Hello,

We build low-voltage distribution cabinets for hospitals, pumping stations and small factories that have two incoming supplies. We need a hand-worked three-pole changeover switch-disconnector to put the load on one supply or the other. We would take about 30,000 a year. It is a mid-priced product: it must not look or feel cheap, but buyers compare prices.

It carries 250 A at up to 690 V, 50 Hz, and an 8 kA short-time fault current, to IEC 60947-3. We allow 50 W of heat for all three poles. Clearance must be at least 8 mm, also across each open contact. Creepage must be at least 12.5 mm between poles and to earth. The cabinets are indoors, warm and sometimes damp. The switch itself need not be sealed.

It needs three held positions: supply one, off, supply two. The supplies must never be joined. One hand works it from the side with no more than 120 N, and it must survive a 180 N shove. The handle must fit either side. We expect 20,000 operations. A fitter should be able to see the contacts from the front, without tools, once the supplies are dead.

Our bars are fixed. Phases are 44 mm apart, with 25 mm bars or M10 lugs for cable up to 120 mm² (427 N pull). The load comes from above, 78.5 mm off the panel. The supplies come from below in two rows, 49.5 and 107.5 mm off it. Upper and lower bolt holes are 137 mm apart in height. Four M6 screws sit at 160 x 50 mm, centred between them. The width limit is 210 mm overall, the door closes 260 mm from the panel, and the mass limit is 3 kg.

We mould plastics and thermosets, press, bend and machine metal, and assemble. Nearby suppliers do castings, plating, springs, extrusions, turned parts and standard fasteners.

Regards

## Design

## What the bars and the door already decide

The load bars lie midway between the two supply rows, 78.5 mm from the panel. A shaft on that line, halfway between the upper and lower bolts, sees both supplies symmetrically. I put it there.

The door leaves 260 − 78.5 = 181.5 mm in front of the shaft. A lever reaching 152 mm, plus a 0.6 mm moulding bead, leaves 29 mm for knuckles. The grip's rounded end is centred 137 mm out, so the 180 N shove there gives 180 × 0.137 = 24.7 Nm. Every piece in the drive has to take that.

## One rotor that cannot join two supplies

| Choice | Alternative | Why it loses |
|---|---|---|
| One double-throw rotor | Two interlocked switches side by side | Six phases at 44 mm span 220 mm; the limit is 210 |
| Blade bridging two fixed contacts | Blade hinged on the load terminal | One arc gap instead of two, and a sliding hinge always in the current path |
| Two blades gripping each contact | One blade of the same section | 36 mm² beside its pin, so 7 A/mm² instead of 3.5 |
| Housing stacked along the shaft | One-piece box | Blades reach 37 mm from the axis and cannot pass 28 mm bearings |
| Lever turns the rotor directly | Spring-driven snap mechanism | It must also stop at off, which needs more parts; the arc still calls for it (see the trade-offs) |

Each pole has a common terminal above, with a front and a rear knife, and a supply terminal at front and rear below. A straight blade pair turns between them. At 45° one way it joins the front common knife to the rear supply; at 45° the other way, the rear common knife to the front supply. One blade pair cannot lie in both positions, and it passes through off between them.

At off the blades lie level. Their edges are 8.5 mm from the axis plane and the knives start at 18.5 mm, so each gap is 10 mm, two in series.

## Getting 250 A through a sliding contact

The terminals are 25 × 3 mm copper: 250/75 = 3.3 A/mm². Short necks are smaller. The supply terminal has 18 × 3 = 54 mm² across its knife, or 4.6 A/mm². Two blades of 17 × 2.5 mm keep 2 × 14.3 × 2.5 = 71 mm² beside their pin.

A bowed leaf spring behind each blade presses near both ends, with an estimated 40 N each. Fault current flows the same way in both blades, so they attract each other and grip harder.

A 2.5 mm rib holds the open blades apart. The blade edges flare by 8° and the 3 mm knives are bevelled by 7° on both faces, so the blades ride on rather than butt.

Tinned knives on bare blades would lose up to 45 W, only about 8 W of it in the copper itself, and a closed cabinet would then allow about 200 A. For 250 A the loss must fall to (200/250)² = 64%, or 29 W. Knives and blade ends therefore carry 8 µm of silver, which keeps off the oxide film. What remains is the narrow spot where they touch. In warm copper of 1,000 N/mm² hardness, one spot under 40 N has 0.022/2 × √(3.14 × 1,000/40) = 0.097 mΩ. Twelve blade ends at 125 A make 12 × 125² × 0.000097 = 18 W, and 26 W with the copper.

## Three positions the hand can feel

A cam on each end shaft lifts two sprung rollers, a quarter turn apart. Its crest lies 14° from off, where the contacts are still open. Beyond it a long ramp drives the blades home. The off notch is steeper, so that the opening pull does not carry the lever straight through.

Each spring is 1.6 mm wire, 11 mm outside, with 8.5 active coils. Its rate is 79,000 × 1.6⁴ / (8 × 9.4³ × 8.5) = 9.2 N/mm. It is 35 mm free and 27 mm fitted, and the cam lifts the roller 5.9 mm, so the push runs from 73 to 128 N.

A lug on each end shaft meets a solid block of the housing at 45°. The full shove puts 24.7 / 0.024 = 1,030 N on about 42 mm², or 24 MPa.

Three carriers are joined by two cross-shaped couplers. One pair of arms is 9 mm wide and the other 7 mm, so the poles only go together in step. Only the flanks fit closely (0.05 mm); tips and flats stand 0.15 mm clear, which leaves the polyamide room to swell in damp. Both shaft ends have the same cross and groove, so the lever fits either side.

## Keeping arc and voltage in their place

Poles are 40 mm apart inside. The outer terminals joggle out by 4 mm to reach the 44 mm bars, which keeps the housing to 153 mm.

Two M4 studs clamp the stack. They are earthed; the upper one passes through the common terminals and the lower one between the supply terminals, so moulded sleeves cover both and reach 11 mm past each seam. The creepage from terminal to stud is then 13.2 mm. The terminals stand 0.15 mm proud of their pockets, so the studs clamp copper rather than close an empty seam.

Each break faces a chute with ten notched steel plates, which divide and cool the arc. Gas leaves at top and bottom; a cover shields the operator. Spring clips hold the chute in its window.

## Pieces and how 30,000 sets a year are made

| Piece (count) | Material | Process and what it asks |
|---|---|---|
| Housing sections (4) | BMC | Compression moulded along the shaft; 0.7° draft, no undercuts |
| Carrier (3) | BMC | Compression moulded; side slides for the cross sockets |
| Coupler (2), end shaft (2) | PA6-GF30 V0 | Injection moulded; cored out |
| Detent slide (4) | PA6-GF30 V0 | Injection moulded; a slide forms the fork |
| Lever (1) | PA6-GF30 | Moulded round its core |
| Lever core (1) | S355, zinc | Blanked, 4 mm |
| Cap (1) | TPU | Injection moulded; lip strips off the core |
| Terminals (9) | Copper, tinned; knives silver-plated | Blanked; joggles bent at 3 mm radius |
| Blade (6) | Copper; ends silver-plated | Progressive die, tumbled before plating |
| Blade spring (6), clip (12) | 301 spring steel | Stamped from hard strip, overbent |
| Bracket (2) | DC01, zinc | Progressive die; one shape for both ends |
| Splitter (48), end plate (12) | DC01, zinc | Blanked; tabs staked |
| Cheek (12), cover (6) | Vulcanised fibre | Punched from sheet, then varnished |
| Detent roller (4) | C10C | Cold headed with its axle ends |
| Detent spring (4) | Spring steel | Coiled, closed ends |

BMC goes where live copper sits in the housing and rotor; tougher polyamide goes into the slimmer plugs and shafts that pass the torque. Studs, nuts, washers, blade pins, rivets, the label and the loose terminal bolts are bought; the label and these bolts are not in the model yet.

## Building it from the left end

1. Rivet clips to end plates and stake the chutes. Pin blades and springs into the carriers.
2. Fit the left shaft, rollers, slides and springs in the left section. A fixture holds the springs short until the bracket covers them. Add studs and nuts.
3. Stand it on end. Lay in one pole's terminals and carrier, slide the next section down the studs, add a coupler and repeat.
4. Close with the right section, shaft, detents and bracket; tighten the nuts.
5. Clip in the chutes, push on the lever and snap on its cap. Stick the label on the housing and pack the terminal bolts with the switch.

Contacts, cams, slots and journals are greased.

## Against the request

| Target | Verdict |
|---|---|
| 250 A, 690 V, 8 kA, IEC 60947-3 | Breaking at 690 V missed with a slow hand, for want of the spring drive; 250 A in a closed cabinet to be proved in a heating test, with an estimated 26 W where 29 W is allowed; the rest to be tested |
| 50 W for three poles | To be tested; estimate about 26 W |
| 8 mm across open contacts | To be tested; 10 mm drawn, about 8.5 mm with all play one way |
| Other clearance, 12.5 mm creepage | To be tested, with 13.2 mm of creepage at the studs and at least 40 − 18 = 22 mm between poles, from blade pin to blade pin; a passing blade comes within about 5.5 mm of a chute's end plate, but that is connected to nothing and at least 8 mm from all else that is live or earthed, which makes 5.5 + 8 = 13.5 mm of air |
| Warm, damp cabinet | To be tested |
| Three held positions | To be tested with the springs as made |
| Supplies never joined | Met by the single rotor as far as the contacts go: with one supply closed, the other's knife stands (12 + 18.5)/√2 − 8.5 = 13 mm from the blades; that the arc dies before the other supply closes is to be tested |
| Up to 120 N at the grip | To be tested; estimate 70 to 105 N, without the spring drive |
| 180 N shove | To be tested; about 45 MPa in the couplers, 130 MPa in the lever core; the couplers' figure must still be set against the strength of warm, damp polyamide |
| 20,000 operations | To be tested, wear of the silver included |
| Handle on either side | Met as drawn: the same 21 mm cross ends 94.5 mm from the middle on both sides; the spring drive must also take the lever at either end |
| Contacts seen from the front | Missed in part: the front chutes pull out by hand, but the rear ones need the switch off the panel; question to the buyer: is it enough to see the front break, which alone opens the pole? |
| Bars, lugs and M6 screws | Met as drawn: phases 40 + 4 = 44 mm apart, rows 78.5 and 78.5 ± 29 mm off the panel, 11 mm bolt holes 2 × 68.5 = 137 mm apart, slots at 160 × 50 mm; the upper screws need a spanner, since the upper stud's nuts stand in front of them |
| 427 N cable pull | To be tested; about 25 MPa on the supply terminal's pocket shoulders |
| 210 mm width | Met as drawn: 190.3 mm over shaft end and cap, which leaves 19.7 mm for the spring drive |
| 260 mm door | Met: 231.1 mm with the lever at off |
| 3 kg | Met as drawn: 2.7 kg without the loose terminal bolts; the spring drive must keep within the 0.3 kg left, but the nine bolts with nuts weigh 9 × 34 g = 0.3 kg and leave it nothing if the buyer counts them, which we have to ask |
| Middle price | Not costed; tools, silver and assembly time at 30,000 a year must be priced before release, and look and feel judged on a sample |

Three trade-offs remain:

- Contact speed depends on the hand, so the lever must be thrown in one brisk stroke. If the grease is lost, the ramp may no longer finish the closing. A slow hand draws out the arc, so a spring drive must throw the blades, stop them at off and close them even when dry, at a cost in parts and width. Its spring, its catch at off and its coupling to a lever at either end have still to be worked out. The model below doesn't have this drive yet, and that holds up its release.
- Long terminal bolts eat into the space between phases; M10 × 25 leaves about 12 mm. M10 × 30 would leave 7 mm, so M10 × 25 bolts come with the switch and its label rules out longer ones.
- Vulcanised fibre takes up damp, so cheeks and covers are varnished after punching, which seals their cut edges too.

design.py (build123d, millimetres) builds the pieces and their assembly, and ends with product, the parts list, where each made piece names the folder of its shop programs. Its other words: bodies: what moves as one, the first standing still; joins: how the copies of a body hold; joints: a tree, each at 0 in the pose drawn; holds_by: the pair that keeps a setting, or hand, or load; stops: copies that meet at the end of a range; followers: pushed along until they touch; springs: their two ends; order: each copy with the way it comes from, and how far; show: about six seconds of the product at work; stands: false if it is held, hung or bolted down; mounted: what a wall, door or bench holds; yearly: how many are made in a year; spec: the ratings, loads, sizes and flows of such a product; tools: tool points with their payload.

FILE: design.py
"""Three-pole changeover switch-disconnector, 250 A, with a side lever."""
from functools import cache
from math import cos, radians, sin, tan

from build123d import *


# Pieces round the shaft have Z along it, X to the rear and Y up; those that turn have the lever along X.
DRAFT, FIT, PLAY, FLOAT = 0.7, 0.05, 0.1, 0.3
THROW, LEVER_UP = 45, 135

# Terminals: pads for a 25 mm bar or a cable lug on an M10 bolt (lug M10)
BAR_W, BAR_T, BAR_HOLE, BAR_END, BAR_BEND = 25, 3, 11, 12.5, 3
TIP, BAR_PITCH, ROWS, JOGGLE_FROM, JOGGLE_TO = 81, 44, 58, 46, 54
KNIFE_GAP, KNIFE_IN, KNIFE_OUT, KNIFE_SWEEP = 18.5, 12, 30, 8  # the knives stand 8 clear of the chutes' clips and end plates
BEVEL, BEVEL_FROM, BEVEL_SKEW, BEVEL_W, BEVEL_L = 7, 13, 13, 4.5, 18.5  # the lead-in on both faces of each knife
KEY_IN, KEY_OUT, EAR_TIP, LOBE_TIP, LOBE_FROM, LOBE_TO, KEY_NOTCH = 34, 41.5, 8, 39.5, 35.5, 38.5, 35.5  # they key the bars in the walls
POCKET_PLAY, SEAM = 0.15, 0.15  # the bars stand proud of their pockets by the seam, so that the studs clamp each section on its three bars

# Housing
BODY, WIDTH, CORNER, WALL, RIM, PITCH = 89, 153, 7, 4, 3, 40
WINDOW_H, WINDOW_W, RECESS_W, RECESS_DEEP, RECESS_R, JAMB = 55, 27, 37, 3.5, 1.5, 4
BORE, BOSS, BOSS_GAP, END_POST = 28.2, 37, 9.3, 12
CHAMBER_H, PARTITION, POST, SLEEVE, SLEEVE_L, END_DEEP, END_BOSS, RIB = 62, 6, 16, 9, 11, 12, 33, 4.5
TONGUES, TONGUE_HIGH = [(31.5, 42), (-33, -29.5)], 2  # they enter a bracket's stud slots
STUDS, STUD_D, STUD_HOLE, STUD_L = [(0, 28), (0, -36)], 4, 4.5, 170
WASHER_D, WASHER_BORE, WASHER_T, WAVE_T, NUT_AF, NUT_T = 9, 4.3, 0.8, 0.5, 7, 3.2

# Brackets: four slots for M6 on 160 x 50; they are earthed by these screws or by a bolt in the round hole
BRACKET_T, BRACKET_H, BRACKET_FRONT, BRACKET_BEND = 2.5, 80.5, 41.4, 2
PANEL, FEET, FOOT_SPAN, FOOT_ROWS, FOOT_SLOT, FOOT_EASE, FOOT_R = 78.5, 172, 160, 50, 7, 0.7, 3
STEP_FROM, STEP, STUD_SLOT, STUD_SLOT_FROM, SIGHT_HOLE, SIGHT_AT = 46.5, 6, 5, 25, 8, 66

# Rotor
SHAFT_D, ARM, CROSS_CORE, CROSS_ROOT, CROSS_FROM, SHAFT_TIP, GROOVE_D, GROOVE_AT, GROOVE_W = 21, 7, 15, 1.5, 80.5, 94.5, 19, 3, 2
JOURNAL_D, DRUM_D, CARRIER_L, NECK_D, THRUST_D, KEY_ARM, LEAD = 28, 31, 32, 21.4, 25, 9, 0.5
BLADE_R, BLADE_W, BLADE_T, BLADE_FLAT, BLADE_TIP_W, FLARE, BLADE_BEND = 37, 17, 2.5, 11, 6, 8, 2  # a pair carries 250 A in 71 mm2 beside its pin
CARRIER_RIB, SLOT_W, PIN_D, PIN_L, PIN_HOLE = 2.5, 17.6, 2.5, 18, 2.7
CORING_D, ARM_CORING, SKIN, FLUTE_D = 9.4, 17.4, 3, 24  # couplers and end shafts are cored out
LOBE_CORING, LUG_CORING = (16.8, 32), (12.8, 23.5, 7)  # radius and angle; from, to and width
LEAF_R, LEAF_T, LEAF_FLAT, LEAF_BOW, LEAF_W, LEAF_TIP_W, LEAF_BEND, LEAF_FREE = 25, 0.8, 6, 2, 16, 8, 8, 4.5  # about 40 N at each tip

# Detents and stops. A cam's lobe is (radius, degrees from an on notch, rounding): a long ramp that drives the blades home,
# a crest that is passed while the contacts are still open, and a steep off notch that holds more than the pull of opening.
LOBE = [(14.5, 0, 1.5), (18, 17, 15), (23, 33, 2.5), (16, THROW, 1.5)]
CAM_T, CAM_ROOM, LUG_R, LUG_ANGLE, STOP_R, STOP_FOOT = 8, 21.5, 29, 22, 31, 37
ROLLER_D, AXLE_D, AXLE_L, SLIDE_W, SLIDE_L, SLIDE_NOSE, SPRING_SEAT, SPRING_BACK = 8, 4, 11.4, 15, 24.5, 0.8, 6, 52
SPRING_D, SPRING_WIRE, SPRING_FREE, SPRING_COILS = 11, 1.6, 35, 8.5

# Lever
LEVER_AT, LEVER_R, HUB_D, HUB_T, SHANK_W, SHANK_T, GRIP_D, GRIP_T = 85.5, 152, 34, 16, 22, 13, 30, 18
COLLAR_AT, COLLAR_W, COLLAR_OUT, BEAD, BLEND, GRIP_RIM, EDGE_R, WEB = 75, 3, 1.6, 0.6, 6, 3.5, 1.2, 3
CUP_D, PIN_MARKS, PIN_MARK_D, SWELL_TO, SWELL_R = 27.4, (22, 110), 4, 120, 100
CORE_T, CORE_W, CORE_D, CORE_L, CORE_SKIN = 4, 16, 30, 117, 1.5
HUB_PLAY = 0.1  # all round the shaft's cross, so that the lever goes on by hand when the polyamide is damp
CAP_D, CAP_T, CAP_TOP, CAP_SPIGOT, CAP_BARB, CAP_DRAW, PRY_W, PRY_DEEP = 33, 1, 1, 26.2, 0.5, 0.2, 4, 1

# Arc chutes, drawn about the shaft with X outward; their plates and clips have Y outward
CHUTE_W, CHUTE_H, CHUTE_OUT, CHEEK_T, CHEEK_ARC, CHEEK_TIP = 25.4, 69, 70, 1.5, 20, (9, 18.5)
COVER_AT, COVER_TABS, COVER_TAB_W, COVER_PROUD = 67, (-28, 0, 28), 5.5, 0.4
PLATE_T, PLATE_OUT, END_PLATE_OUT = 1, 62, 69
SPLITTER_NOTCH, END_NOTCH = (15, 37, 43, 1.5), (17, 40, 49, 0.5)  # width, from, to and rounding; an end plate stands 8 clear of the knives and the closed blades
FAN_FROM, FAN_STEP, FAN_PLATES = 12, 4.25, 5
TABS, TAB_W, TAB_HEAD, TAB_SPREAD, TAB_LEAD = (42, 57), 2.6, 0.5, 0.35, 0.4
CLIP_T, CLIP_W, CLIP_WINDOW, CLIP_BEND, CLIP_FREE = 0.5, 22, 17, 3, 2
CLIP_ROOT, CLIP_LIFT, CLIP_HOOK, CLIP_HIGH, CLIP_LEAD, CLIP_TIP = 61, 5.5, 32, 7.5, 52, 42.5
RIVET_D, RIVET_HEAD, RIVET_HIGH, RIVET_AT, RIVET_SPAN = 2.5, 4.4, 1.5, 64.5, 11

HALF, INSIDE = BODY / 2, BODY / 2 - WALL
POLES, END = (-PITCH, 0, PITCH), PITCH * 3 / 2
SEAT = WIDTH / 2 - BRACKET_T
FLOOR = SEAT - END_DEEP
CAM_MIDDLE = (FLOOR + SEAT) / 2
CAM_AT = CAM_MIDDLE - CAM_T / 2
JOGGLE = BAR_PITCH - PITCH
PLUG = (CARRIER_L - PIN_L) / 2
DETENT_ANGLES = (THROW, -THROW)
PLATE_ANGLES = [FAN_FROM + FAN_STEP * k for k in range(FAN_PLATES)]
PLATE_W = CHUTE_W - 2 * CHEEK_T
SLOT_OUT = BAR_T / 2 + BLADE_T + LEAF_BOW + LEAF_T


def polar(r, angle):
    return r * cos(radians(angle)), r * sin(radians(angle))


def both_sides(right):
    """Corners (x, y, radius) of an outline, from its right half."""
    return right + [(-x, y, r) for x, y, r in reversed(right)]


def outline(corners, holes=()):
    """A sketch from corners (x, y, radius) and holes (x, y, diameter)."""
    with BuildSketch() as s:
        Polygon(*[c[:2] for c in corners], align=None)
        for x, y, r in corners:
            if r:
                fillet(s.vertices().sort_by_distance((x, y, 0))[0], r)
        for x, y, d in holes:
            with Locations((x, y)):
                Circle(d / 2, mode=Mode.SUBTRACT)
    return s.sketch


def disc(d, places=((0, 0),)):
    with BuildSketch() as s, Locations(*places):
        Circle(d / 2)
    return s.sketch


def block(w, h, r=0, places=((0, 0),)):
    with BuildSketch() as s, Locations(*places):
        RectangleRounded(w, h, r) if r else Rectangle(w, h)
    return s.sketch


def cross(play=0, arm=ARM, relief=0):
    """The section of the shaft's ends. Its couplings have one wider pair of arms, so that they go together in step only."""
    with BuildSketch() as s:
        Rectangle(2 * SHAFT_D, arm + 2 * play)
        Rectangle(ARM + 2 * play, 2 * SHAFT_D)
        Rectangle(CROSS_CORE + 2 * (play - relief), CROSS_CORE + 2 * (play - relief), rotation=45)
        fillet([v for v in s.vertices() if Vector(v).length < SHAFT_D], CROSS_ROOT)
        Circle(SHAFT_D / 2 + play - relief, mode=Mode.INTERSECT)
    return s.sketch


def drafted(sketch, z0, z1, mode=Mode.ADD, angle=DRAFT):
    """Extrudes a sketch from z0 to z1 in the open part: a boss narrows on the way, a pocket widens."""
    for face in sketch.faces():
        prism = Solid.extrude(Pos(0, 0, z0) * face, (0, 0, z1 - z0))
        sides = [f for f in prism.faces() if abs(f.normal_at().Z) < 0.5]
        add(prism.draft(sides, Plane((0, 0, z0), z_dir=(0, 0, z1 - z0)), -angle if mode == Mode.SUBTRACT else angle), mode=mode)


def flat(plan, t):
    with BuildPart() as p:
        extrude(plan, t / 2, both=True)
    return p.part


def bent(plan, path, t, r):
    """Sheet whose middle follows a path of points (y, z) with inside radius r, trimmed to its plan."""
    with BuildPart() as p:
        with BuildSketch(Plane.YZ):
            with BuildLine():
                FilletPolyline(path, radius=r + t / 2)
            trace(line_width=t)
        extrude(amount=BODY, both=True)
        extrude(plan, BODY, both=True, mode=Mode.INTERSECT)
    return p.part


def tube(d, bore, length):
    with BuildPart() as p:
        extrude(disc(d), length)
        extrude(disc(bore), length, mode=Mode.SUBTRACT)
    return p.part


# Terminals: the lower corners of the common one's yoke are a front and a rear knife, each opposite a supply terminal's knife
COMMON = both_sides([(BAR_W / 2, TIP, 1), (BAR_W / 2, KEY_OUT, 2.5), (KNIFE_OUT, KEY_OUT, 3), (KNIFE_OUT, KNIFE_GAP, 2)])
COMMON_HOLES = [(0, TIP - BAR_END, BAR_HOLE), (*STUDS[0], SLEEVE + 2 * POCKET_PLAY)]
ROW_IN, ROW_OUT = (ROWS - BAR_W) / 2, (ROWS + BAR_W) / 2
SUPPLY = [(x, -y, r) for x, y, r in [
    (ROW_OUT, TIP, 1), (ROW_OUT, HALF - 0.5, 1.2), (KEY_NOTCH, KEY_OUT + 0.5, 1.5), (KEY_NOTCH, LOBE_TO, 1.5), (LOBE_TIP, LOBE_TO, 1.2), (LOBE_TIP, LOBE_FROM, 1.2),
    (KNIFE_OUT, LOBE_FROM, KNIFE_SWEEP), (KNIFE_OUT, KNIFE_GAP, 2), (KNIFE_IN, KNIFE_GAP, 2),
    (KNIFE_IN, KEY_IN, 1.5), (EAR_TIP, KEY_IN, 1.5), (EAR_TIP, KEY_OUT, 1.5), (ROW_IN, KEY_OUT, 2.5), (ROW_IN, TIP, 1)]]
SUPPLY_HOLES = [(ROWS / 2, BAR_END - TIP, BAR_HOLE)]
COMMON_KNIVES, SUPPLY_KNIVES = [(1, 1), (-1, 1)], [(1, -1)]
BEVEL_EDGE = BAR_T / 2 - BEVEL_W * tan(radians(BEVEL))


def bevel_axes(sx, sy):
    """For the knife in one quadrant: where its bevels run out, the way along their creases, and the way down their slope."""
    c, s = polar(1, BEVEL_SKEW)
    return Vector(sx * BEVEL_FROM, sy * KNIFE_GAP), Vector(sx * c, sy * s), Vector(sx * s, -sy * c)


def bevelled(bar, knives):
    with BuildPart() as p:
        add(bar)
        for start, along, down in [bevel_axes(*k) for k in knives]:
            with BuildSketch(Plane(start, x_dir=down, z_dir=along)):
                Polygon((0, BAR_T / 2), (BEVEL_W, BEVEL_EDGE), (BEVEL_W, BAR_T), align=None)
                mirror(about=Plane.XZ)
            extrude(amount=BEVEL_L, dir=along, mode=Mode.SUBTRACT)
    return p.part


def bar_path(way, joggle):
    """From the knife to the tip of a terminal that leaves upward (1) or downward (-1)."""
    return [(way * KNIFE_GAP, 0), (way * JOGGLE_FROM, 0), (way * JOGGLE_TO, joggle), (way * TIP, joggle)]


def make_common_terminal():
    return bevelled(flat(outline(COMMON, COMMON_HOLES), BAR_T), COMMON_KNIVES)


def make_outer_common_terminal():
    return bevelled(bent(outline(COMMON, COMMON_HOLES), bar_path(1, JOGGLE), BAR_T, BAR_BEND), COMMON_KNIVES)


def make_supply_terminal():
    return bevelled(flat(outline(SUPPLY, SUPPLY_HOLES), BAR_T), SUPPLY_KNIVES)


def make_right_hand_terminal():
    return bevelled(bent(outline(SUPPLY, SUPPLY_HOLES), bar_path(-1, JOGGLE), BAR_T, BAR_BEND), SUPPLY_KNIVES)


def make_left_hand_terminal():
    return bevelled(bent(outline(SUPPLY, SUPPLY_HOLES), bar_path(-1, -JOGGLE), BAR_T, BAR_BEND), SUPPLY_KNIVES)


# Housing: a section is two halves, back to back in the middle of a partition
@cache
def pole_half(seat):
    """Half of a pole's chamber. The half that seats the terminals has their pockets and the stud sleeves."""
    pole = PITCH / 2
    bed = pole - BAR_T / 2
    seam = bed + BAR_T - SEAM if seat else bed
    with BuildSketch() as chamber:
        RectangleRounded(2 * INSIDE, CHAMBER_H, 2)
        add(disc(POST, STUDS), mode=Mode.SUBTRACT)
        add(block(POST, POST, 0, [(0, STUDS[0][1] + POST / 2)]), mode=Mode.SUBTRACT)
    with BuildSketch() as collar:
        Circle(BOSS / 2)
        add(block(POST / 2, POST / 2, 0, [(0, BOSS / 2)]))
    with BuildPart() as windows:
        drafted(block(2 * WALL + 2, WINDOW_H, 0, [(HALF, 0), (-HALF, 0)]), pole - RECESS_W / 2, seam)
        fillet(windows.edges().filter_by(Axis.X).group_by(Axis.Z)[0], RECESS_R)
    jamb = HALF - RECESS_DEEP - JAMB / 2
    with BuildPart() as p:
        drafted(block(BODY, BODY, CORNER), 0, seam)
        drafted(chamber.sketch, PARTITION / 2, seam, Mode.SUBTRACT)
        add(windows.part, mode=Mode.SUBTRACT)
        drafted(block(JAMB, CHAMBER_H + 2, 0, [(jamb, 0), (-jamb, 0)]), 0, pole - WINDOW_W / 2)
        drafted(collar.sketch, PARTITION / 2, pole - BOSS_GAP)
        drafted(disc(BORE), 0, seam, Mode.SUBTRACT)
        if seat:
            with BuildSketch(Plane.XY.offset(bed)):
                add([outline(COMMON), outline(SUPPLY)])
                offset(amount=POCKET_PLAY)
                mirror(about=Plane.YZ)
            extrude(amount=BAR_T, mode=Mode.SUBTRACT)
            drafted(disc(SLEEVE, STUDS), bed, seam + SLEEVE_L)
        else:
            drafted(disc(SLEEVE, STUDS), seam - SLEEVE_L - 4 * PLAY, seam, Mode.SUBTRACT)
        drafted(disc(STUD_HOLE, STUDS), 0, seam + SLEEVE_L, Mode.SUBTRACT)
    return p.part


@cache
def end_half():
    # The room behind a bracket, with two stud posts that widen into the stops, and a channel for each detent
    top, seat, floor = WIDTH / 2 - END, SEAT - END, FLOOR - END
    with BuildSketch() as walls:
        Polygon((END_POST / 2, 0), (END_POST / 2, HALF), (-END_POST / 2, HALF), (-END_POST / 2, STOP_FOOT), polar(STOP_R, LEVER_UP - LUG_ANGLE), (0, 0), align=None)
        mirror(about=Plane.XZ)
        for angle in DETENT_ANGLES:
            Rectangle(BODY, SLIDE_W + 2 * RIB, angle, align=(Align.MIN, Align.CENTER))
        Circle(CAM_ROOM, mode=Mode.SUBTRACT)
    with BuildSketch() as room:
        RectangleRounded(2 * INSIDE, 2 * INSIDE, CORNER - WALL)
        add(walls.sketch, mode=Mode.SUBTRACT)
        for angle in DETENT_ANGLES:
            RectangleRounded(SPRING_BACK, SLIDE_W + 2 * PLAY, 1.5, angle, align=(Align.MIN, Align.CENTER))
    # The front rim, a pad on each post and the tongues place the housing on the bracket, so that it never hangs on the shaft
    with BuildSketch() as recess:
        add(block(2 * BODY, BODY - 2 * RIM, CORNER - RIM, [(HALF + RIM, 0)]))
        add(block(END_POST, RIM, 0, [(0, s * ((BRACKET_H + RIM) / 2 + PLAY)) for s in (1, -1)]), mode=Mode.SUBTRACT)
    with BuildPart() as p:
        drafted(block(BODY, BODY, CORNER), 0, top)
        drafted(room.sketch, floor, top, Mode.SUBTRACT)
        drafted(recess.sketch, seat, top, Mode.SUBTRACT)
        for y0, y1 in TONGUES:
            drafted(block(STUD_SLOT - 2 * PLAY, y1 - y0, 0.5, [(0, (y0 + y1) / 2)]), seat, seat + TONGUE_HIGH)
        drafted(disc(END_BOSS), floor, CAM_AT - FLOAT - END)
        drafted(disc(BORE), 0, top, Mode.SUBTRACT)
        drafted(disc(STUD_HOLE, STUDS), 0, top, Mode.SUBTRACT)
        drafted(disc(STUD_HOLE, [(0, -STUD_SLOT_FROM - 1)]), floor, top, Mode.SUBTRACT)
    return p.part


def back_to_back(left, right):
    with BuildPart() as p:
        add([left.mirror(Plane.XY), right])
    return p.part


def make_left_section():
    return back_to_back(end_half(), pole_half(True))


def make_middle_section():
    return back_to_back(pole_half(False), pole_half(True))


def make_right_section():
    return back_to_back(pole_half(False), end_half())


# Bracket: X up, Y to the rear, Z outward
FOOT_TIP = FEET / 2 - SEAT - BRACKET_T / 2
BRACKET_PATH = [(-BRACKET_FRONT, 0), (STEP_FROM, 0), (STEP_FROM + STEP, -STEP), (PANEL - BRACKET_T / 2, -STEP), (PANEL - BRACKET_T / 2, FOOT_TIP)]
BRACKET_SIDE = [(BRACKET_H / 2, STUD_SLOT / 2, 1), (STUD_SLOT_FROM, STUD_SLOT / 2, 2.4), (STUD_SLOT_FROM, -STUD_SLOT / 2, 2.4),
                (BRACKET_H / 2, -STUD_SLOT / 2, 1), (BRACKET_H / 2, -BRACKET_FRONT, 5)]
BRACKET_HOLES = [(0, 0, NECK_D + FLOAT), (0, SIGHT_AT, SIGHT_HOLE)]


def make_bracket():
    with BuildPart() as p:
        add(bent(outline(both_sides([(BRACKET_H / 2, PANEL, 0), *BRACKET_SIDE]), BRACKET_HOLES), BRACKET_PATH, BRACKET_T, BRACKET_BEND))
        fillet(p.edges().filter_by(Axis.Y).group_by(Axis.Z)[-1], FOOT_R)
        with BuildSketch(Plane.XZ.offset(-PANEL)), Locations((FOOT_ROWS / 2, FOOT_TIP), (-FOOT_ROWS / 2, FOOT_TIP)):
            SlotCenterToCenter(FEET - FOOT_SPAN + 2 * FOOT_EASE, FOOT_SLOT, rotation=90)
        extrude(amount=BRACKET_T, mode=Mode.SUBTRACT)
    return p.part


# Rotor: plugs and sockets have the same taper, and FIT of play all along their flanks
TAPER = tan(radians(DRAFT))


def make_carrier():
    """A drum between the housing's bosses, with a slot for each blade and its spring, and a cross socket in each journal."""
    shoulder, end, r = BOSS_GAP - FLOAT, CARRIER_L / 2, JOURNAL_D / 2
    with BuildPart() as slots:
        middle = (SLOT_OUT + CARRIER_RIB / 2) / 2
        drafted(block(SLOT_OUT - CARRIER_RIB / 2, SLOT_W, 0, [(middle, 0), (-middle, 0)]), 0, DRUM_D, angle=-DRAFT)
        mirror(about=Plane.XY)
    with BuildPart() as p:
        with BuildSketch(Plane.XZ):
            Polygon((0, 0), (DRUM_D / 2, 0), (DRUM_D / 2, shoulder - 2 * PLAY), (r, shoulder), (r, end - LEAD), (r - LEAD, end), (0, end), align=None)
            mirror(about=Plane.XZ)
        revolve(axis=Axis.Z)
        add(slots.part, rotation=(0, 90, 0), mode=Mode.SUBTRACT)
        for s in (1, -1):
            drafted(cross(0, KEY_ARM), s * PIN_L / 2, s * end, Mode.SUBTRACT)
        Cylinder(PIN_HOLE / 2, PITCH, mode=Mode.SUBTRACT)
    return p.part


def plug(root, tip):
    """Enters a carrier's socket and shuts its pin in. Its tips and flats are relieved, which leaves it room to swell."""
    with BuildPart() as p:
        drafted(cross((abs(tip - root) + FLOAT) * TAPER - FIT, KEY_ARM, relief=PLAY), root, tip)
        chamfer(p.faces().sort_by_distance((0, 0, tip))[0].edges(), LEAD)
    return p.part


def coring(arms=False):
    """Two half-round hollows, or four slots in the arms; the web between them stands before the blade pin."""
    with BuildSketch() as s:
        if arms:
            RectangleRounded(ARM_CORING, SKIN, LEAD)
            SlotOverall(ARM_CORING, SKIN - 1, rotation=90)
            Circle(CORING_D / 2 - LEAD, mode=Mode.SUBTRACT)
        else:
            Circle(CORING_D / 2)
            Rectangle(SHAFT_D, SKIN, rotation=45, mode=Mode.SUBTRACT)
    return s.sketch


def make_coupler():
    tip = (PITCH - PIN_L) / 2 - FLOAT
    with BuildPart() as p:
        add(plug(0, tip))
        drafted(coring(), SKIN / 2, tip, Mode.SUBTRACT)
        mirror(about=Plane.XY)
    return p.part


# Two rollers run on each cam, a quarter turn apart: its notches are on, off, on, off, on
CAM_SIDE = [(r, 180 - a, f) for r, a, f in LOBE[1:]] + [(r, 90 + a, f) for r, a, f in LOBE[-2::-1]]
CAM_SIDE += [(LOBE[1][0], 90 - LOBE[1][1], 3), (LOBE[1][0], LUG_ANGLE, 3), (LUG_R, LUG_ANGLE, 1.5)]
CAM = [(*polar(r, a), f) for r, a, f in [(LOBE[0][0], 180, LOBE[0][2]), *CAM_SIDE, *[(r, -a, f) for r, a, f in reversed(CAM_SIDE)]]]


def make_end_shaft():
    """Plug, journal, cam with its stop lug, neck and the lever's cross; Z = 0 is the cam's inner face."""
    floor = PITCH + PIN_L / 2 + FLOAT - CAM_AT
    shoulder, thrust, neck, tip = floor + PLUG, SEAT - FLOAT - CAM_AT, CROSS_FROM - CAM_AT, SHAFT_TIP - CAM_AT
    with BuildSketch() as flutes:
        Circle(FLUTE_D / 2)
        Rectangle(FLUTE_D, KEY_ARM + 2 * FLOAT, mode=Mode.SUBTRACT)
        Rectangle(ARM + 2 * FLOAT, FLUTE_D, mode=Mode.SUBTRACT)
        Rectangle(CROSS_CORE + 2 * FLOAT, CROSS_CORE + 2 * FLOAT, rotation=45, mode=Mode.SUBTRACT)
    with BuildSketch() as pockets:
        (r, angle), (x0, x1, wide) = LOBE_CORING, LUG_CORING
        add(disc(SKIN, [polar(r, s * a) for s in (1, -1) for a in (90 + angle, 180 - angle)]))
        add(block(x1 - x0, wide, 2, [((x0 + x1) / 2, 0)]))
    with BuildPart() as p:
        extrude(outline(CAM), CAM_T)
        drafted(disc(JOURNAL_D), 0, shoulder)
        add(plug(shoulder, floor))
        drafted(disc(THRUST_D), CAM_T, thrust)
        drafted(disc(NECK_D), thrust, neck)
        drafted(cross(), neck, tip)
        drafted(coring(), tip - SKIN, floor, Mode.SUBTRACT)
        drafted(coring(arms=True), thrust - SKIN, floor, Mode.SUBTRACT)
        drafted(flutes.sketch, thrust - SKIN, shoulder, Mode.SUBTRACT)
        drafted(pockets.sketch, SKIN, CAM_T, Mode.SUBTRACT)
        with BuildSketch(Plane.XZ):
            r, z = GROOVE_D / 2, tip - GROOVE_AT
            Polygon((r, z), (r, z - GROOVE_W), (r + 1.2, z - GROOVE_W - 1.2), (r + 1.2, z), align=None)
            Polygon((r, tip), (r + 1.2, tip - 1.2), (r + 1.2, tip), align=None)
        revolve(axis=Axis.Z, mode=Mode.SUBTRACT)
    return p.part


BLADE_RISE = (BLADE_W - BLADE_FLAT) / 2 * tan(radians(FLARE))
BLADE_PATH = [(-BLADE_W / 2, BLADE_RISE), (-BLADE_FLAT / 2, 0), (BLADE_FLAT / 2, 0), (BLADE_W / 2, BLADE_RISE)]


def blade_plan(half):
    side = [(BLADE_R - (BLADE_W - BLADE_TIP_W) / 2, half, 3), (BLADE_R, BLADE_TIP_W / 2, 1.2)]
    return both_sides(side + [(x, -y, r) for x, y, r in reversed(side)])


def make_blade():
    """A shallow channel: its flared edges lead it onto the knives."""
    return bent(outline(blade_plan(BLADE_W / 2), [(0, 0, PIN_HOLE)]), BLADE_PATH, BLADE_T, BLADE_BEND)


LEAF_PATH = [(-LEAF_R, -LEAF_BOW), (-LEAF_FLAT, 0), (LEAF_FLAT, 0), (LEAF_R, -LEAF_BOW)]


def leaf_plan(reach):
    return both_sides([(LEAF_TIP_W / 2, reach, 1.5), (LEAF_W / 2, LEAF_FLAT - 1, 0), (LEAF_W / 2, 1 - LEAF_FLAT, 0), (LEAF_TIP_W / 2, -reach, 1.5)])


def make_blade_spring():
    # Its back bears on the carrier and its tips on the blade
    return bent(outline(leaf_plan(LEAF_R - PLAY), [(0, 0, PIN_HOLE)]), LEAF_PATH, LEAF_T, LEAF_BEND)


# Detents
NOTCH, RAMP_TOP, CREST, OFF_NOTCH = [Vector(polar(r, a)) for r, a, _ in LOBE]
CREST_SIDES = [(v - CREST).normalized() for v in (RAMP_TOP, OFF_NOTCH)]
CREST_CENTRE = CREST + (CREST_SIDES[0] + CREST_SIDES[1]) * LOBE[2][2] / CREST_SIDES[0].cross(CREST_SIDES[1]).length
ROLLER_AT = NOTCH.X + ROLLER_D / 2 / (RAMP_TOP - NOTCH).normalized().Y
ROLLER_LIFT = CREST_CENTRE.length + LOBE[2][2] + ROLLER_D / 2 - ROLLER_AT
DETENTS = dict(enumerate([(s * CAM_MIDDLE, angle) for s in (-1, 1) for angle in DETENT_ANGLES], 1))
SPRING_FITTED = SPRING_BACK - ROLLER_AT - SPRING_SEAT
FORK_GAP, FORK_DEEP = CAM_T + 4 * PLAY, ROLLER_D / 2 + FLOAT


def make_detent_roller():
    # It turns on its own axle ends
    with BuildPart() as p:
        Cylinder(ROLLER_D / 2, CAM_T)
        Cylinder(AXLE_D / 2, AXLE_L)
    return p.part


def make_detent_slide():
    # A fork with open bearings for the roller, and two prongs that guide it beside its spring
    side = [(SLIDE_L, SLIDE_W / 2, 0.5), (FORK_DEEP / 2, SLIDE_W / 2, 1), (-SLIDE_NOSE, ROLLER_D / 2 - LEAD, 0)]
    with BuildSketch() as plan:
        add(outline(side + [(x, -y, r) for x, y, r in reversed(side)]))
        with Locations((-PLAY - AXLE_D / 2, 0)):
            SlotCenterToCenter(AXLE_D, AXLE_D + 2 * PLAY, mode=Mode.SUBTRACT)
        add(block(SLIDE_L, SPRING_D + 4 * PLAY, 0.5, [(SPRING_SEAT + SLIDE_L / 2, 0)]), mode=Mode.SUBTRACT)
    with BuildPart() as gap:
        drafted(block(FORK_GAP, 2 * SLIDE_W), FORK_DEEP, -ROLLER_D, angle=-DRAFT)
    with BuildPart() as p:
        drafted(plan.sketch, 0, END_DEEP / 2 - 2 * PLAY)
        mirror(about=Plane.XY)
        add(gap.part, rotation=(0, 90, 0), mode=Mode.SUBTRACT)
    return p.part


def make_detent_spring():
    return tube(SPRING_D, SPRING_D - 2 * SPRING_WIRE, SPRING_FITTED)


# Lever
GRIP_AT = LEVER_R - GRIP_D / 2


def core_plan():
    with BuildSketch() as s:
        Circle(CORE_D / 2)
        add(block(CORE_L, CORE_W, CORE_T / 2, [(CORE_L / 2, 0)]))
    return s.sketch


def make_lever_core():
    with BuildPart() as p:
        extrude(core_plan(), CORE_T / 2, both=True)
        extrude(cross(HUB_PLAY), CORE_T, both=True, mode=Mode.SUBTRACT)
    return p.part


def taper_plan(x0, r0, r1):
    """A round of r0 at x0, joined by tangents to a round of r1 at the grip's end."""
    lean = (r1 - r0) / (GRIP_AT - x0)
    a, b = [Vector(x - r * lean, r * (1 - lean**2) ** 0.5) for x, r in ((x0, r0), (GRIP_AT, r1))]
    with BuildSketch() as s:
        with BuildLine():
            Line(a, b)
            mirror(about=Plane.XZ)
            ThreePointArc(a, (x0 - r0, 0), (a.X, -a.Y))
            ThreePointArc(b, (GRIP_AT + r1, 0), (b.X, -b.Y))
        make_face()
    return s.sketch


def shank_plan(grow=0):
    with BuildSketch() as s:
        Circle(HUB_D / 2 + grow)
        Rectangle(COLLAR_AT, SHANK_W + 2 * grow, align=(Align.MIN, Align.CENTER))
        fillet(s.vertices().filter_by_position(Axis.X, 0, HUB_D), BLEND - grow)
    return s.sketch


def rounded_boss(plan, high, r):
    with BuildPart() as p:
        drafted(plan, 0, high)
        fillet(p.edges().group_by(Axis.Z)[-1], r)
    return p.part


def make_lever():
    """Moulded round its steel core, with a bead on the parting line and a hollow in each side of the grip."""
    with BuildPart() as grip:
        drafted(taper_plan(COLLAR_AT, SHANK_W / 2, GRIP_D / 2), 0, GRIP_T)
        with BuildSketch(Plane.XZ):
            add(outline([(COLLAR_AT, 0, 0), (COLLAR_AT, SHANK_T / 2, 0), (SWELL_TO, GRIP_T / 2, SWELL_R), (2 * LEVER_R, GRIP_T / 2, 0), (2 * LEVER_R, 0, 0)]))
        extrude(amount=GRIP_D, both=True, mode=Mode.INTERSECT)
        fillet(grip.edges().filter_by(Axis.Y, reverse=True).filter_by_position(Axis.Z, SHANK_T / 2, GRIP_T), EDGE_R)
    with BuildPart() as hollow:
        drafted(taper_plan(COLLAR_AT + SHANK_W / 2, SHANK_W / 2 - GRIP_RIM, GRIP_D / 2 - GRIP_RIM), WEB / 2, GRIP_T, angle=-DRAFT)
        drafted(block(2 * (CORE_L + CORE_SKIN), 2 * GRIP_D), 0, CORE_T / 2 + CORE_SKIN, Mode.SUBTRACT)
    with BuildPart() as p:
        add([rounded_boss(shank_plan(), SHANK_T / 2, EDGE_R), rounded_boss(disc(HUB_D), HUB_T / 2, EDGE_R / 2), grip.part])
        add(rounded_boss(block(COLLAR_W, SHANK_W + 2 * COLLAR_OUT, EDGE_R, [(COLLAR_AT, 0)]), SHANK_T / 2 + COLLAR_OUT / 2, EDGE_R / 2))
        extrude(shank_plan(BEAD) + taper_plan(COLLAR_AT, SHANK_W / 2 + BEAD, GRIP_D / 2 + BEAD), BEAD)
        add(hollow.part, mode=Mode.SUBTRACT)
        drafted(disc(PIN_MARK_D, [(x, 0) for x in PIN_MARKS]), CORE_T / 2, GRIP_T, Mode.SUBTRACT)
        extrude(core_plan(), CORE_T / 2, mode=Mode.SUBTRACT)
        mirror(about=Plane.XY)
        drafted(disc(CUP_D), CORE_T / 2, HUB_T, Mode.SUBTRACT)
        drafted(cross(HUB_PLAY), -CORE_T / 2, -HUB_T, Mode.SUBTRACT)
        drafted(disc(NECK_D + PLAY), CROSS_FROM - LEVER_AT, -HUB_T, Mode.SUBTRACT)
    return p.part


def make_cap():
    """A soft plug with two notches to pry it by. Its lip snaps into the shaft's groove and draws the hub onto the shaft's shoulder; Z = 0 lies on the hub."""
    tip, end = SHAFT_TIP - LEVER_AT - HUB_T / 2, (CORE_T - HUB_T) / 2 + 2 * PLAY
    bore, spigot, ledge, roof = SHAFT_D / 2 - PLAY, CAP_SPIGOT / 2, tip - GROOVE_AT + CAP_DRAW, tip + FLOAT
    with BuildPart() as p:
        with BuildSketch(Plane.XZ):
            Polygon((0, roof), (0, roof + CAP_TOP), (spigot, roof + CAP_TOP), (CAP_D / 2, CAP_T), (CAP_D / 2, 0), (spigot + PLAY, 0), (spigot, end),
                    (bore + FLOAT, end), (bore - CAP_BARB, ledge - LEAD), (bore - CAP_BARB, ledge), (bore + PLAY / 2, ledge), (bore, roof), align=None)
        revolve(axis=Axis.Z)
        extrude(block(PRY_W, 2 * PRY_DEEP, LEAD, [(0, CAP_D / 2), (0, -CAP_D / 2)]), roof + CAP_TOP, mode=Mode.SUBTRACT)
    return p.part


# Arc chute
CHEEK = [(CHUTE_OUT, CHUTE_H / 2, 0), (HALF - PLAY / 2, CHUTE_H / 2, 0), (HALF - PLAY / 2, WINDOW_H / 2 - 2 * PLAY, 0), (*CHEEK_TIP, 0)]
CHEEK += [(x, -y, r) for x, y, r in reversed(CHEEK)]


def cheek_plan():
    with BuildSketch() as s:
        add(outline(CHEEK, [(0, 0, 2 * CHEEK_ARC)]))
        with Locations(*[Rot(0, 0, way * a) * Pos(r, 0) for way in (1, -1) for a in PLATE_ANGLES for r in TABS]):
            Rectangle(TAB_W + 2 * PLAY, PLATE_T + 2 * PLAY, mode=Mode.SUBTRACT)
        add(block(CHEEK_T + 2 * PLAY, COVER_TAB_W + 2 * PLAY, 0, [(COVER_AT, y) for y in COVER_TABS]), mode=Mode.SUBTRACT)
    return s.sketch


def make_cheek():
    return flat(cheek_plan(), CHEEK_T)


def tabbed(places, wide, reach, lead=0):
    """Corners of the tabs along the right edge of a piece that stands between the cheeks; lead chamfers their tips."""
    half = [(PLATE_W / 2, wide / 2), *([(reach - lead, wide / 2)] if lead else []), (reach, wide / 2 - lead)]
    return [(x, y + s * w, 0) for y in places for s in (-1, 1) for x, w in half[::-s]]


COVER = both_sides([(PLATE_W / 2, -CHUTE_H / 2, 0), *tabbed(COVER_TABS, COVER_TAB_W, CHUTE_W / 2 + COVER_PROUD, TAB_LEAD), (PLATE_W / 2, CHUTE_H / 2, 0)])
RIVET_HOLES = [(s * RIVET_SPAN / 2, RIVET_AT, RIVET_D + PLAY) for s in (1, -1)]


def make_cover():
    return flat(outline(COVER), CHEEK_T)


def plate_plan(out, notch, reach, lead=0):
    wide, tip, root, r = notch
    return both_sides([(wide / 2, root, 4), (wide / 2, tip, r), (PLATE_W / 2, tip, r), *tabbed(TABS, TAB_W, reach, lead), (PLATE_W / 2, out, 1)])


def plate(out, notch, holes=()):
    """A notched plate whose four tabs are staked over the cheeks."""
    with BuildPart() as p:
        extrude(outline(plate_plan(out, notch, CHUTE_W / 2), holes), PLATE_T / 2, both=True)
        with Locations(*[(s * (CHUTE_W + TAB_HEAD) / 2, y) for s in (1, -1) for y in TABS]):
            Box(TAB_HEAD, TAB_W + 2 * TAB_SPREAD, PLATE_T + 2 * TAB_SPREAD)
    return p.part


def make_splitter_plate():
    return plate(PLATE_OUT, SPLITTER_NOTCH)


def make_end_plate():
    return plate(END_PLATE_OUT, END_NOTCH, RIVET_HOLES)


# The clip's hook bears on the inner edge of the window and draws the cheeks' shoulders onto the housing; its tip turns in to find the window
FLANK, CLIP_ON = CLIP_HOOK + PLATE_ANGLES[-1], (PLATE_T + CLIP_T) / 2
CATCH = Vector(INSIDE + PLAY / 2, (WINDOW_H + PLAY) / 2).rotate(Axis.Z, -PLATE_ANGLES[-1])
FLANK_FOOT = CATCH.X - CLIP_T / 2 / sin(radians(FLANK)) + CATCH.Y / tan(radians(FLANK))
KNEE = (CLIP_ON + (CLIP_ROOT - FLANK_FOOT) * tan(radians(CLIP_LIFT))) / (1 - tan(radians(CLIP_LIFT)) / tan(radians(FLANK)))
HOOK = [(FLANK_FOOT - z / tan(radians(FLANK)), z) for z in (KNEE, CLIP_HIGH)]
CLIP_PATH = [(END_PLATE_OUT, CLIP_ON), (CLIP_ROOT, CLIP_ON), *HOOK, (CLIP_TIP, CLIP_HIGH - (HOOK[1][0] - CLIP_TIP) * tan(radians(CLIP_LEAD - PLATE_ANGLES[-1])))]
CLIP = both_sides([(CLIP_WINDOW / 2, CLIP_ROOT - 2, 2), (CLIP_WINDOW / 2, CLIP_TIP + PLAY, 0.5), (CLIP_W / 2, CLIP_TIP + PLAY, 0.5), (CLIP_W / 2, END_PLATE_OUT, 1)])


def make_clip():
    return bent(outline(CLIP, RIVET_HOLES), CLIP_PATH, CLIP_T, CLIP_BEND)


# Standard parts
def rod(d, length, edge):
    with BuildPart() as p:
        extrude(disc(d), length)
        chamfer(p.edges().filter_by(GeomType.CIRCLE), edge)
    return p.part


def make_nut():
    with BuildPart() as p:
        with BuildSketch():
            corners = RegularPolygon(NUT_AF / 2, 6, major_radius=False).radius
            Circle(STUD_D / 2, mode=Mode.SUBTRACT)
        extrude(amount=NUT_T)
        add(rod(2 * corners + PLAY, NUT_T, corners - NUT_AF / 2), mode=Mode.INTERSECT)
    return p.part


def make_rivet():
    grip = PLATE_T + CLIP_T
    with BuildPart() as p:
        with BuildSketch(Plane.XZ):
            with BuildLine():
                TangentArc((0, RIVET_HIGH), (RIVET_HEAD / 2, 0), tangent=(1, 0))
                Polyline((RIVET_HEAD / 2, 0), (RIVET_D / 2, 0), (RIVET_D / 2, -grip), (RIVET_HEAD / 2, -grip))
                TangentArc((0, -grip - RIVET_HIGH), (RIVET_HEAD / 2, -grip), tangent=(1, 0))
                Line((0, RIVET_HIGH), (0, -grip - RIVET_HIGH))
            make_face()
        revolve(axis=Axis.Z)
    return p.part


def at(x, turn=0, flip=False):
    """A place on the shaft's axis, turned about it; flipped, Z points to the left."""
    return Pos(x, 0, TIP) * Plane.YZ.location * Rot(0, 0, turn) * Rot(180 * flip, 0, 0)


def fanned(angle):
    """A plate's place in its chute, with Z away from the chute's middle."""
    return Rot(180 * (angle < 0), 0, 0) * Plane((0, 0, 0), x_dir=(0, 0, 1), z_dir=(*polar(1, abs(angle) + 90), 0)).location


if __name__ == "__main__":
    middle, bracket, shaft, carrier, coupler = make_middle_section(), make_bracket(), make_end_shaft(), make_carrier(), make_coupler()
    outer, supply, right_hand, left_hand = make_outer_common_terminal(), make_supply_terminal(), make_right_hand_terminal(), make_left_hand_terminal()
    blade, leaf, slide, spring = make_blade(), make_blade_spring(), make_detent_slide(), make_detent_spring()
    cheek, cover, splitter, end_plate, clip, rivet = make_cheek(), make_cover(), make_splitter_plate(), make_end_plate(), make_clip(), make_rivet()
    pin, roller, nut = rod(PIN_D, PIN_L, PIN_D / 10), make_detent_roller(), make_nut()
    stud, washer, wave = rod(STUD_D, -STUD_L, 0.5), tube(WASHER_D, WASHER_BORE, WASHER_T), tube(WASHER_D, WASHER_BORE, WAVE_T)
    front, rear = [at(x, 180, True) for x in POLES], [at(x) for x in POLES]
    blades = [at(x, LEVER_UP, flip) for x in POLES for flip in (True, False)]
    detents = [at(x, angle) * Pos(ROLLER_AT, 0) for x, angle in DETENTS.values()]
    nuts = [at(s * WIDTH / 2) * Pos(*p) * Rot(180 * (s < 0), 0, 0) for s in (-1, 1) for p in STUDS]
    chutes = [at(x, turn) for turn in (180, 0) for x in POLES]
    ends = [c * fanned(s * PLATE_ANGLES[-1]) for c in chutes for s in (1, -1)]
    assembly = Compound(children=[
        at(-END) * make_left_section(),  # Left section-1
        *[at(s * PITCH / 2) * middle for s in (-1, 1)],  # Middle section
        at(END) * make_right_section(),  # Right section-1
        *[at(s * (SEAT + BRACKET_T / 2), -90 * s, s < 0) * bracket for s in (-1, 1)],  # Bracket
        *[at(STUD_L / 2) * Pos(*p) * stud for p in STUDS],  # Stud
        *[p * washer for p in nuts],  # Washer
        *[p * Pos(0, 0, WASHER_T) * wave for p in nuts],  # Wave washer
        *[p * Pos(0, 0, WASHER_T + WAVE_T) * nut for p in nuts],  # Nut
        rear[1] * make_common_terminal(),  # Common terminal-1
        *[p * outer for p in (front[0], rear[2])],  # Outer common terminal
        *[p * supply for p in (front[1], rear[1])],  # Supply terminal
        *[p * right_hand for p in (front[0], rear[2])],  # Right hand terminal
        *[p * left_hand for p in (rear[0], front[2])],  # Left hand terminal
        *[at(x, LEVER_UP) * carrier for x in POLES],  # Carrier
        *[at(s * PITCH / 2, LEVER_UP) * coupler for s in (-1, 1)],  # Coupler
        *[at(s * CAM_AT, LEVER_UP, s < 0) * shaft for s in (-1, 1)],  # End shaft
        *[p * Pos(0, 0, (BAR_T + BLADE_T) / 2) * blade for p in blades],  # Blade
        *[p * Pos(0, 0, SLOT_OUT - LEAF_T / 2) * Rot(0, 0, 90) * leaf for p in blades],  # Blade spring
        *[at(x - PIN_L / 2) * pin for x in POLES],  # Blade pin
        *[p * slide for p in detents],  # Detent slide
        *[p * roller for p in detents],  # Detent roller
        *[p * Pos(SPRING_SEAT, 0) * Rot(0, 90, 0) * spring for p in detents],  # Detent spring
        at(LEVER_AT, LEVER_UP) * make_lever(),  # Lever-1
        at(LEVER_AT, LEVER_UP) * make_lever_core(),  # Lever core-1
        at(LEVER_AT + HUB_T / 2, LEVER_UP) * make_cap(),  # Cap-1
        *[c * Pos(0, 0, s * (CHUTE_W - CHEEK_T) / 2) * cheek for c in chutes for s in (-1, 1)],  # Cheek
        *[c * Pos(COVER_AT, 0) * Rot(0, 90, 0) * cover for c in chutes],  # Cover
        *[c * fanned(s * a) * splitter for c in chutes for s in (1, -1) for a in PLATE_ANGLES[:-1]],  # Splitter plate
        *[p * end_plate for p in ends],  # End plate
        *[p * clip for p in ends],  # Clip
        *[p * Pos(x, y, PLATE_T / 2 + CLIP_T) * rivet for p in ends for x, y, _ in RIVET_HOLES],  # Rivet
    ])


def copies(name, count, group=0):
    """The names of one group of count copies."""
    return [f"{name}-{group * count + k + 1}" for k in range(count)]


def put(names, way, travel):
    return {"put": names, "from": way, "travel": travel}


def made(name, material, finish, **more):
    return {name: {"folder": name.lower().replace(" ", "_"), "material": material, "finish": finish, **more}}


LEFT, RIGHT, UP, DOWN, FRONT = [-1, 0, 0], [1, 0, 0], [0, 0, 1], [0, 0, -1], [0, -1, 0]
ALONG_LEVER = [0, *polar(1, LEVER_UP)]
SECTIONS = ["Left section-1", "Middle section-1", "Middle section-2", "Right section-1"]
TERMINALS = [("Outer common terminal-1", "Right hand terminal-1", "Left hand terminal-1"), ("Common terminal-1", "Supply terminal-1", "Supply terminal-2"),
             ("Outer common terminal-2", "Left hand terminal-2", "Right hand terminal-2")]
CHUTES = range(2 * len(POLES))


def plates_of(chute):
    return copies("Splitter plate", 2 * (FAN_PLATES - 1), chute) + copies("End plate", 2, chute)


def pole_steps(k):
    common, front_supply, rear_supply = TERMINALS[k]
    pack = [{"put": [f"Carrier-{k + 1}"]}, put(copies("Blade", 2, k), ALONG_LEVER, 60), put(copies("Blade spring", 2, k), ALONG_LEVER, 60),
            put([f"Blade pin-{k + 1}"], RIGHT, 35), put([common], UP, 30), put([rear_supply], DOWN, 30)]
    coupler = [put([f"Coupler-{k}"], RIGHT, 30)] if k else []
    return [*coupler, put([front_supply], RIGHT, 30), {"group": f"pole {k + 1}", "steps": pack},
            put([f"@pole {k + 1}"], RIGHT, STUD_L), put([SECTIONS[k + 1]], RIGHT, STUD_L)]


def detent_point(n, r):
    x, angle = DETENTS[n]
    y, z = polar(r, angle)
    return [x, y, TIP + z]


def end_steps(k, way):
    """A fixture holds the springs short until the bracket covers them."""
    steps = [put([f"End shaft-{k + 1}"], way, 45)]
    for n in (2 * k + 1, 2 * k + 2):
        follower = [{"put": [f"Detent slide-{n}"]}, put([f"Detent roller-{n}"], [0, *polar(-1, DETENTS[n][1])], 10)]
        steps += [{"group": f"follower {n}", "steps": follower}, put([f"@follower {n}"], way, 45), put([f"Detent spring-{n}"], way, 45)]
    return [*steps, put([f"Bracket-{k + 1}"], way, 45)]


def nut_steps(k, way):
    return [put(copies(name, 2, k), way, 15) for name in ("Washer", "Wave washer", "Nut")]


def chute_steps(k):
    out = -1 if k < len(POLES) else 1
    steps = []
    for n, up in ((2 * k, out), (2 * k + 1, -out)):
        y, z = polar(1, PLATE_ANGLES[-1] + 90)
        normal = [0, out * y, up * z]
        steps.append({"group": f"end {n + 1}", "steps": [{"put": [f"End plate-{n + 1}"]}, put([f"Clip-{n + 1}"], normal, 10), put(copies("Rivet", 2, n), normal, 10)]})
    first, second = copies("Cheek", 2, k)
    stack = [{"put": [first]}, put([*plates_of(k)[:-2], f"Cover-{k + 1}"], RIGHT, 10),
             put([f"@end {2 * k + 1}"], RIGHT, 10), put([f"@end {2 * k + 2}"], RIGHT, 10), put([second], RIGHT, 10)]
    return [*steps, {"group": f"chute {k + 1}", "steps": stack}, put([f"@chute {k + 1}"], [0, out, 0], 75)]


BEIGE, WHITE, BLACK, TIN, ZINC = "#e8c396 plastic", "#e4e2d8 plastic", "#232428 plastic", "tin", "zinc steel"
NYLON = "PA6-GF30 V0"
product = {
    "name": "Three-pole changeover switch-disconnector 250 A",
    "yearly": 30000,
    # Knives and blade ends carry 0.008 of silver; cheeks and covers are varnished after punching
    # Knives and blades are assembled with contact grease; blade slots, journals, cams, slides and roller axles with lithium grease
    "pieces": {
        **made("Left section", "BMC", BEIGE), **made("Middle section", "BMC", BEIGE), **made("Right section", "BMC", BEIGE),
        **made("Bracket", "steel DC01", ZINC),
        **made("Common terminal", "copper ETP", TIN), **made("Outer common terminal", "copper ETP", TIN), **made("Supply terminal", "copper ETP", TIN),
        **made("Right hand terminal", "copper ETP", TIN), **made("Left hand terminal", "copper ETP", TIN),
        **made("Carrier", "BMC", WHITE), **made("Coupler", NYLON, WHITE), **made("End shaft", NYLON, WHITE),
        **made("Blade", "copper ETP", "copper"), **made("Blade spring", "stainless spring steel 301", "stainless steel", flexible=True),
        **made("Detent slide", NYLON, WHITE), **made("Detent roller", "cold-heading steel C10C", "steel"), **made("Detent spring", "spring steel", "steel"),
        **made("Lever", "PA6-GF30", BLACK), **made("Lever core", "structural steel S355", ZINC), **made("Cap", "TPU", BLACK),
        **made("Cheek", "vulcanised fibre", BLACK), **made("Cover", "vulcanised fibre", BLACK),
        **made("Splitter plate", "steel DC01", ZINC, set=True), **made("End plate", "steel DC01", ZINC, set=True),
        **made("Clip", "stainless spring steel 301", "stainless steel", flexible=True),
        "Stud": {"bought": f"ROD M{STUD_D}x{STUD_L}"}, "Nut": {"bought": f"ISO4032 M{STUD_D}"},
        "Washer": {"bought": f"ISO7089 M{STUD_D}"}, "Wave washer": {"bought": f"DIN137 M{STUD_D}"},
        "Blade pin": {"bought": f"ISO2338 {PIN_D}x{PIN_L}"},
        "Rivet": {"bought": f"RIVET {RIVET_D}x{PLATE_T + CLIP_T}"},
    },
    "bodies": {
        "frame": SECTIONS,
        "rotor": [*copies("Carrier", 3), *copies("Coupler", 2), *copies("End shaft", 2), *copies("Blade", 6), *copies("Blade spring", 6), *copies("Blade pin", 3),
                  "Lever-1", "Lever core-1", "Cap-1"],
        **{f"slide {n}": [f"Detent slide-{n}", f"Detent spring-{n}"] for n in DETENTS},
        **{f"roller {n}": [f"Detent roller-{n}"] for n in DETENTS},
    },
    "joins": [
        ["Lever-1", "Lever core-1", "overmould"], ["Cap-1", "End shaft-2", "snap"],
        *[[p, c, "stake"] for k in CHUTES for p in plates_of(k) for c in copies("Cheek", 2, k)],
        *[[c, SECTIONS[k % len(POLES) + side], "snap"] for k in CHUTES for c in copies("Clip", 2, k) for side in (0, 1)],
    ],
    "joints": [
        {"name": "switch", "type": "hinge", "on": "frame", "moves": "rotor", "at": [0, 0, TIP], "axis": RIGHT, "range": [0, 2 * THROW],
         "holds_by": ["Detent roller-4", "End shaft-2"]},
        *[{"name": f"detent {n}", "type": "slide", "on": "frame", "moves": f"slide {n}", "at": detent_point(n, ROLLER_AT), "axis": [0, *polar(1, angle)],
           "range": [0, ROLLER_LIFT]} for n, (_, angle) in DETENTS.items()],
        *[{"name": f"roll {n}", "type": "hinge", "on": f"slide {n}", "moves": f"roller {n}", "at": detent_point(n, ROLLER_AT), "axis": RIGHT} for n in DETENTS],
    ],
    "stops": [{"joint": "switch", "at": angle, "between": pair} for angle in (0, 2 * THROW) for pair in (["End shaft-1", SECTIONS[0]], ["End shaft-2", SECTIONS[-1]])],
    "followers": [{"joint": f"detent {n}", "between": [f"Detent roller-{n}", f"End shaft-{(n + 1) // 2}"], "toward": -1} for n in DETENTS],
    "springs": [{"copy": f"Detent spring-{n}", "from": ["frame", detent_point(n, SPRING_BACK)],
                 "to": [f"slide {n}", detent_point(n, ROLLER_AT + SPRING_SEAT)]} for n in DETENTS],
    "order": [
        {"put": [SECTIONS[0]]}, *end_steps(0, LEFT), put(copies("Stud", 2), LEFT, STUD_L + 10), *nut_steps(0, LEFT),
        *pole_steps(0), *pole_steps(1), *pole_steps(2), *end_steps(1, RIGHT), *nut_steps(1, RIGHT),
        *[step for k in CHUTES for step in chute_steps(k)],
        # The lever is moulded round its core, not slid onto it
        {"group": "lever", "steps": [{"put": ["Lever core-1"]}, put(["Lever-1"], ALONG_LEVER, LEVER_R)]}, put(["@lever"], RIGHT, 25), put(["Cap-1"], RIGHT, 15),
    ],
    "show": [{"move": {"switch": angle}, "seconds": 1.5} for angle in (THROW, 2 * THROW, THROW, 0)],
    "stands": False,
    "mounted": copies("Bracket", 2),
    "spec": {
        "volts": 690, "amps": 250, "hz": 50, "ka": 8, "watts_lost": 26, "ip": 0, "grams": 2700,  # IP00, for a cabinet; the installation has the fuses
        "mates": [*[[name, "lug M10", [x + BAR_T / 2, y, z], RIGHT] for pole, x in zip(TERMINALS, (-BAR_PITCH, 0, BAR_PITCH))
                    for name, (y, z) in zip(pole, ((0, 2 * TIP - BAR_END), (-ROWS / 2, BAR_END), (ROWS / 2, BAR_END)))],
                  *[[name, f"M6 slots {FOOT_SPAN} x {FOOT_ROWS}"] for name in copies("Bracket", 2)]],
        "swap": {"pull": FRONT, "grip": "Cover-2", "live": False, "tools": False},  # an arc chute
        "loads": [{"joint": "switch", "newtons": 180}, {"on": "Supply terminal-1", "newtons": 427, "way": DOWN}],  # a hand's full force; the pull on a 120 mm2 cable
        "work": [{"drive": "switch", "by": "hand", "out": "switch", "travel": 2 * THROW}],
    },
}
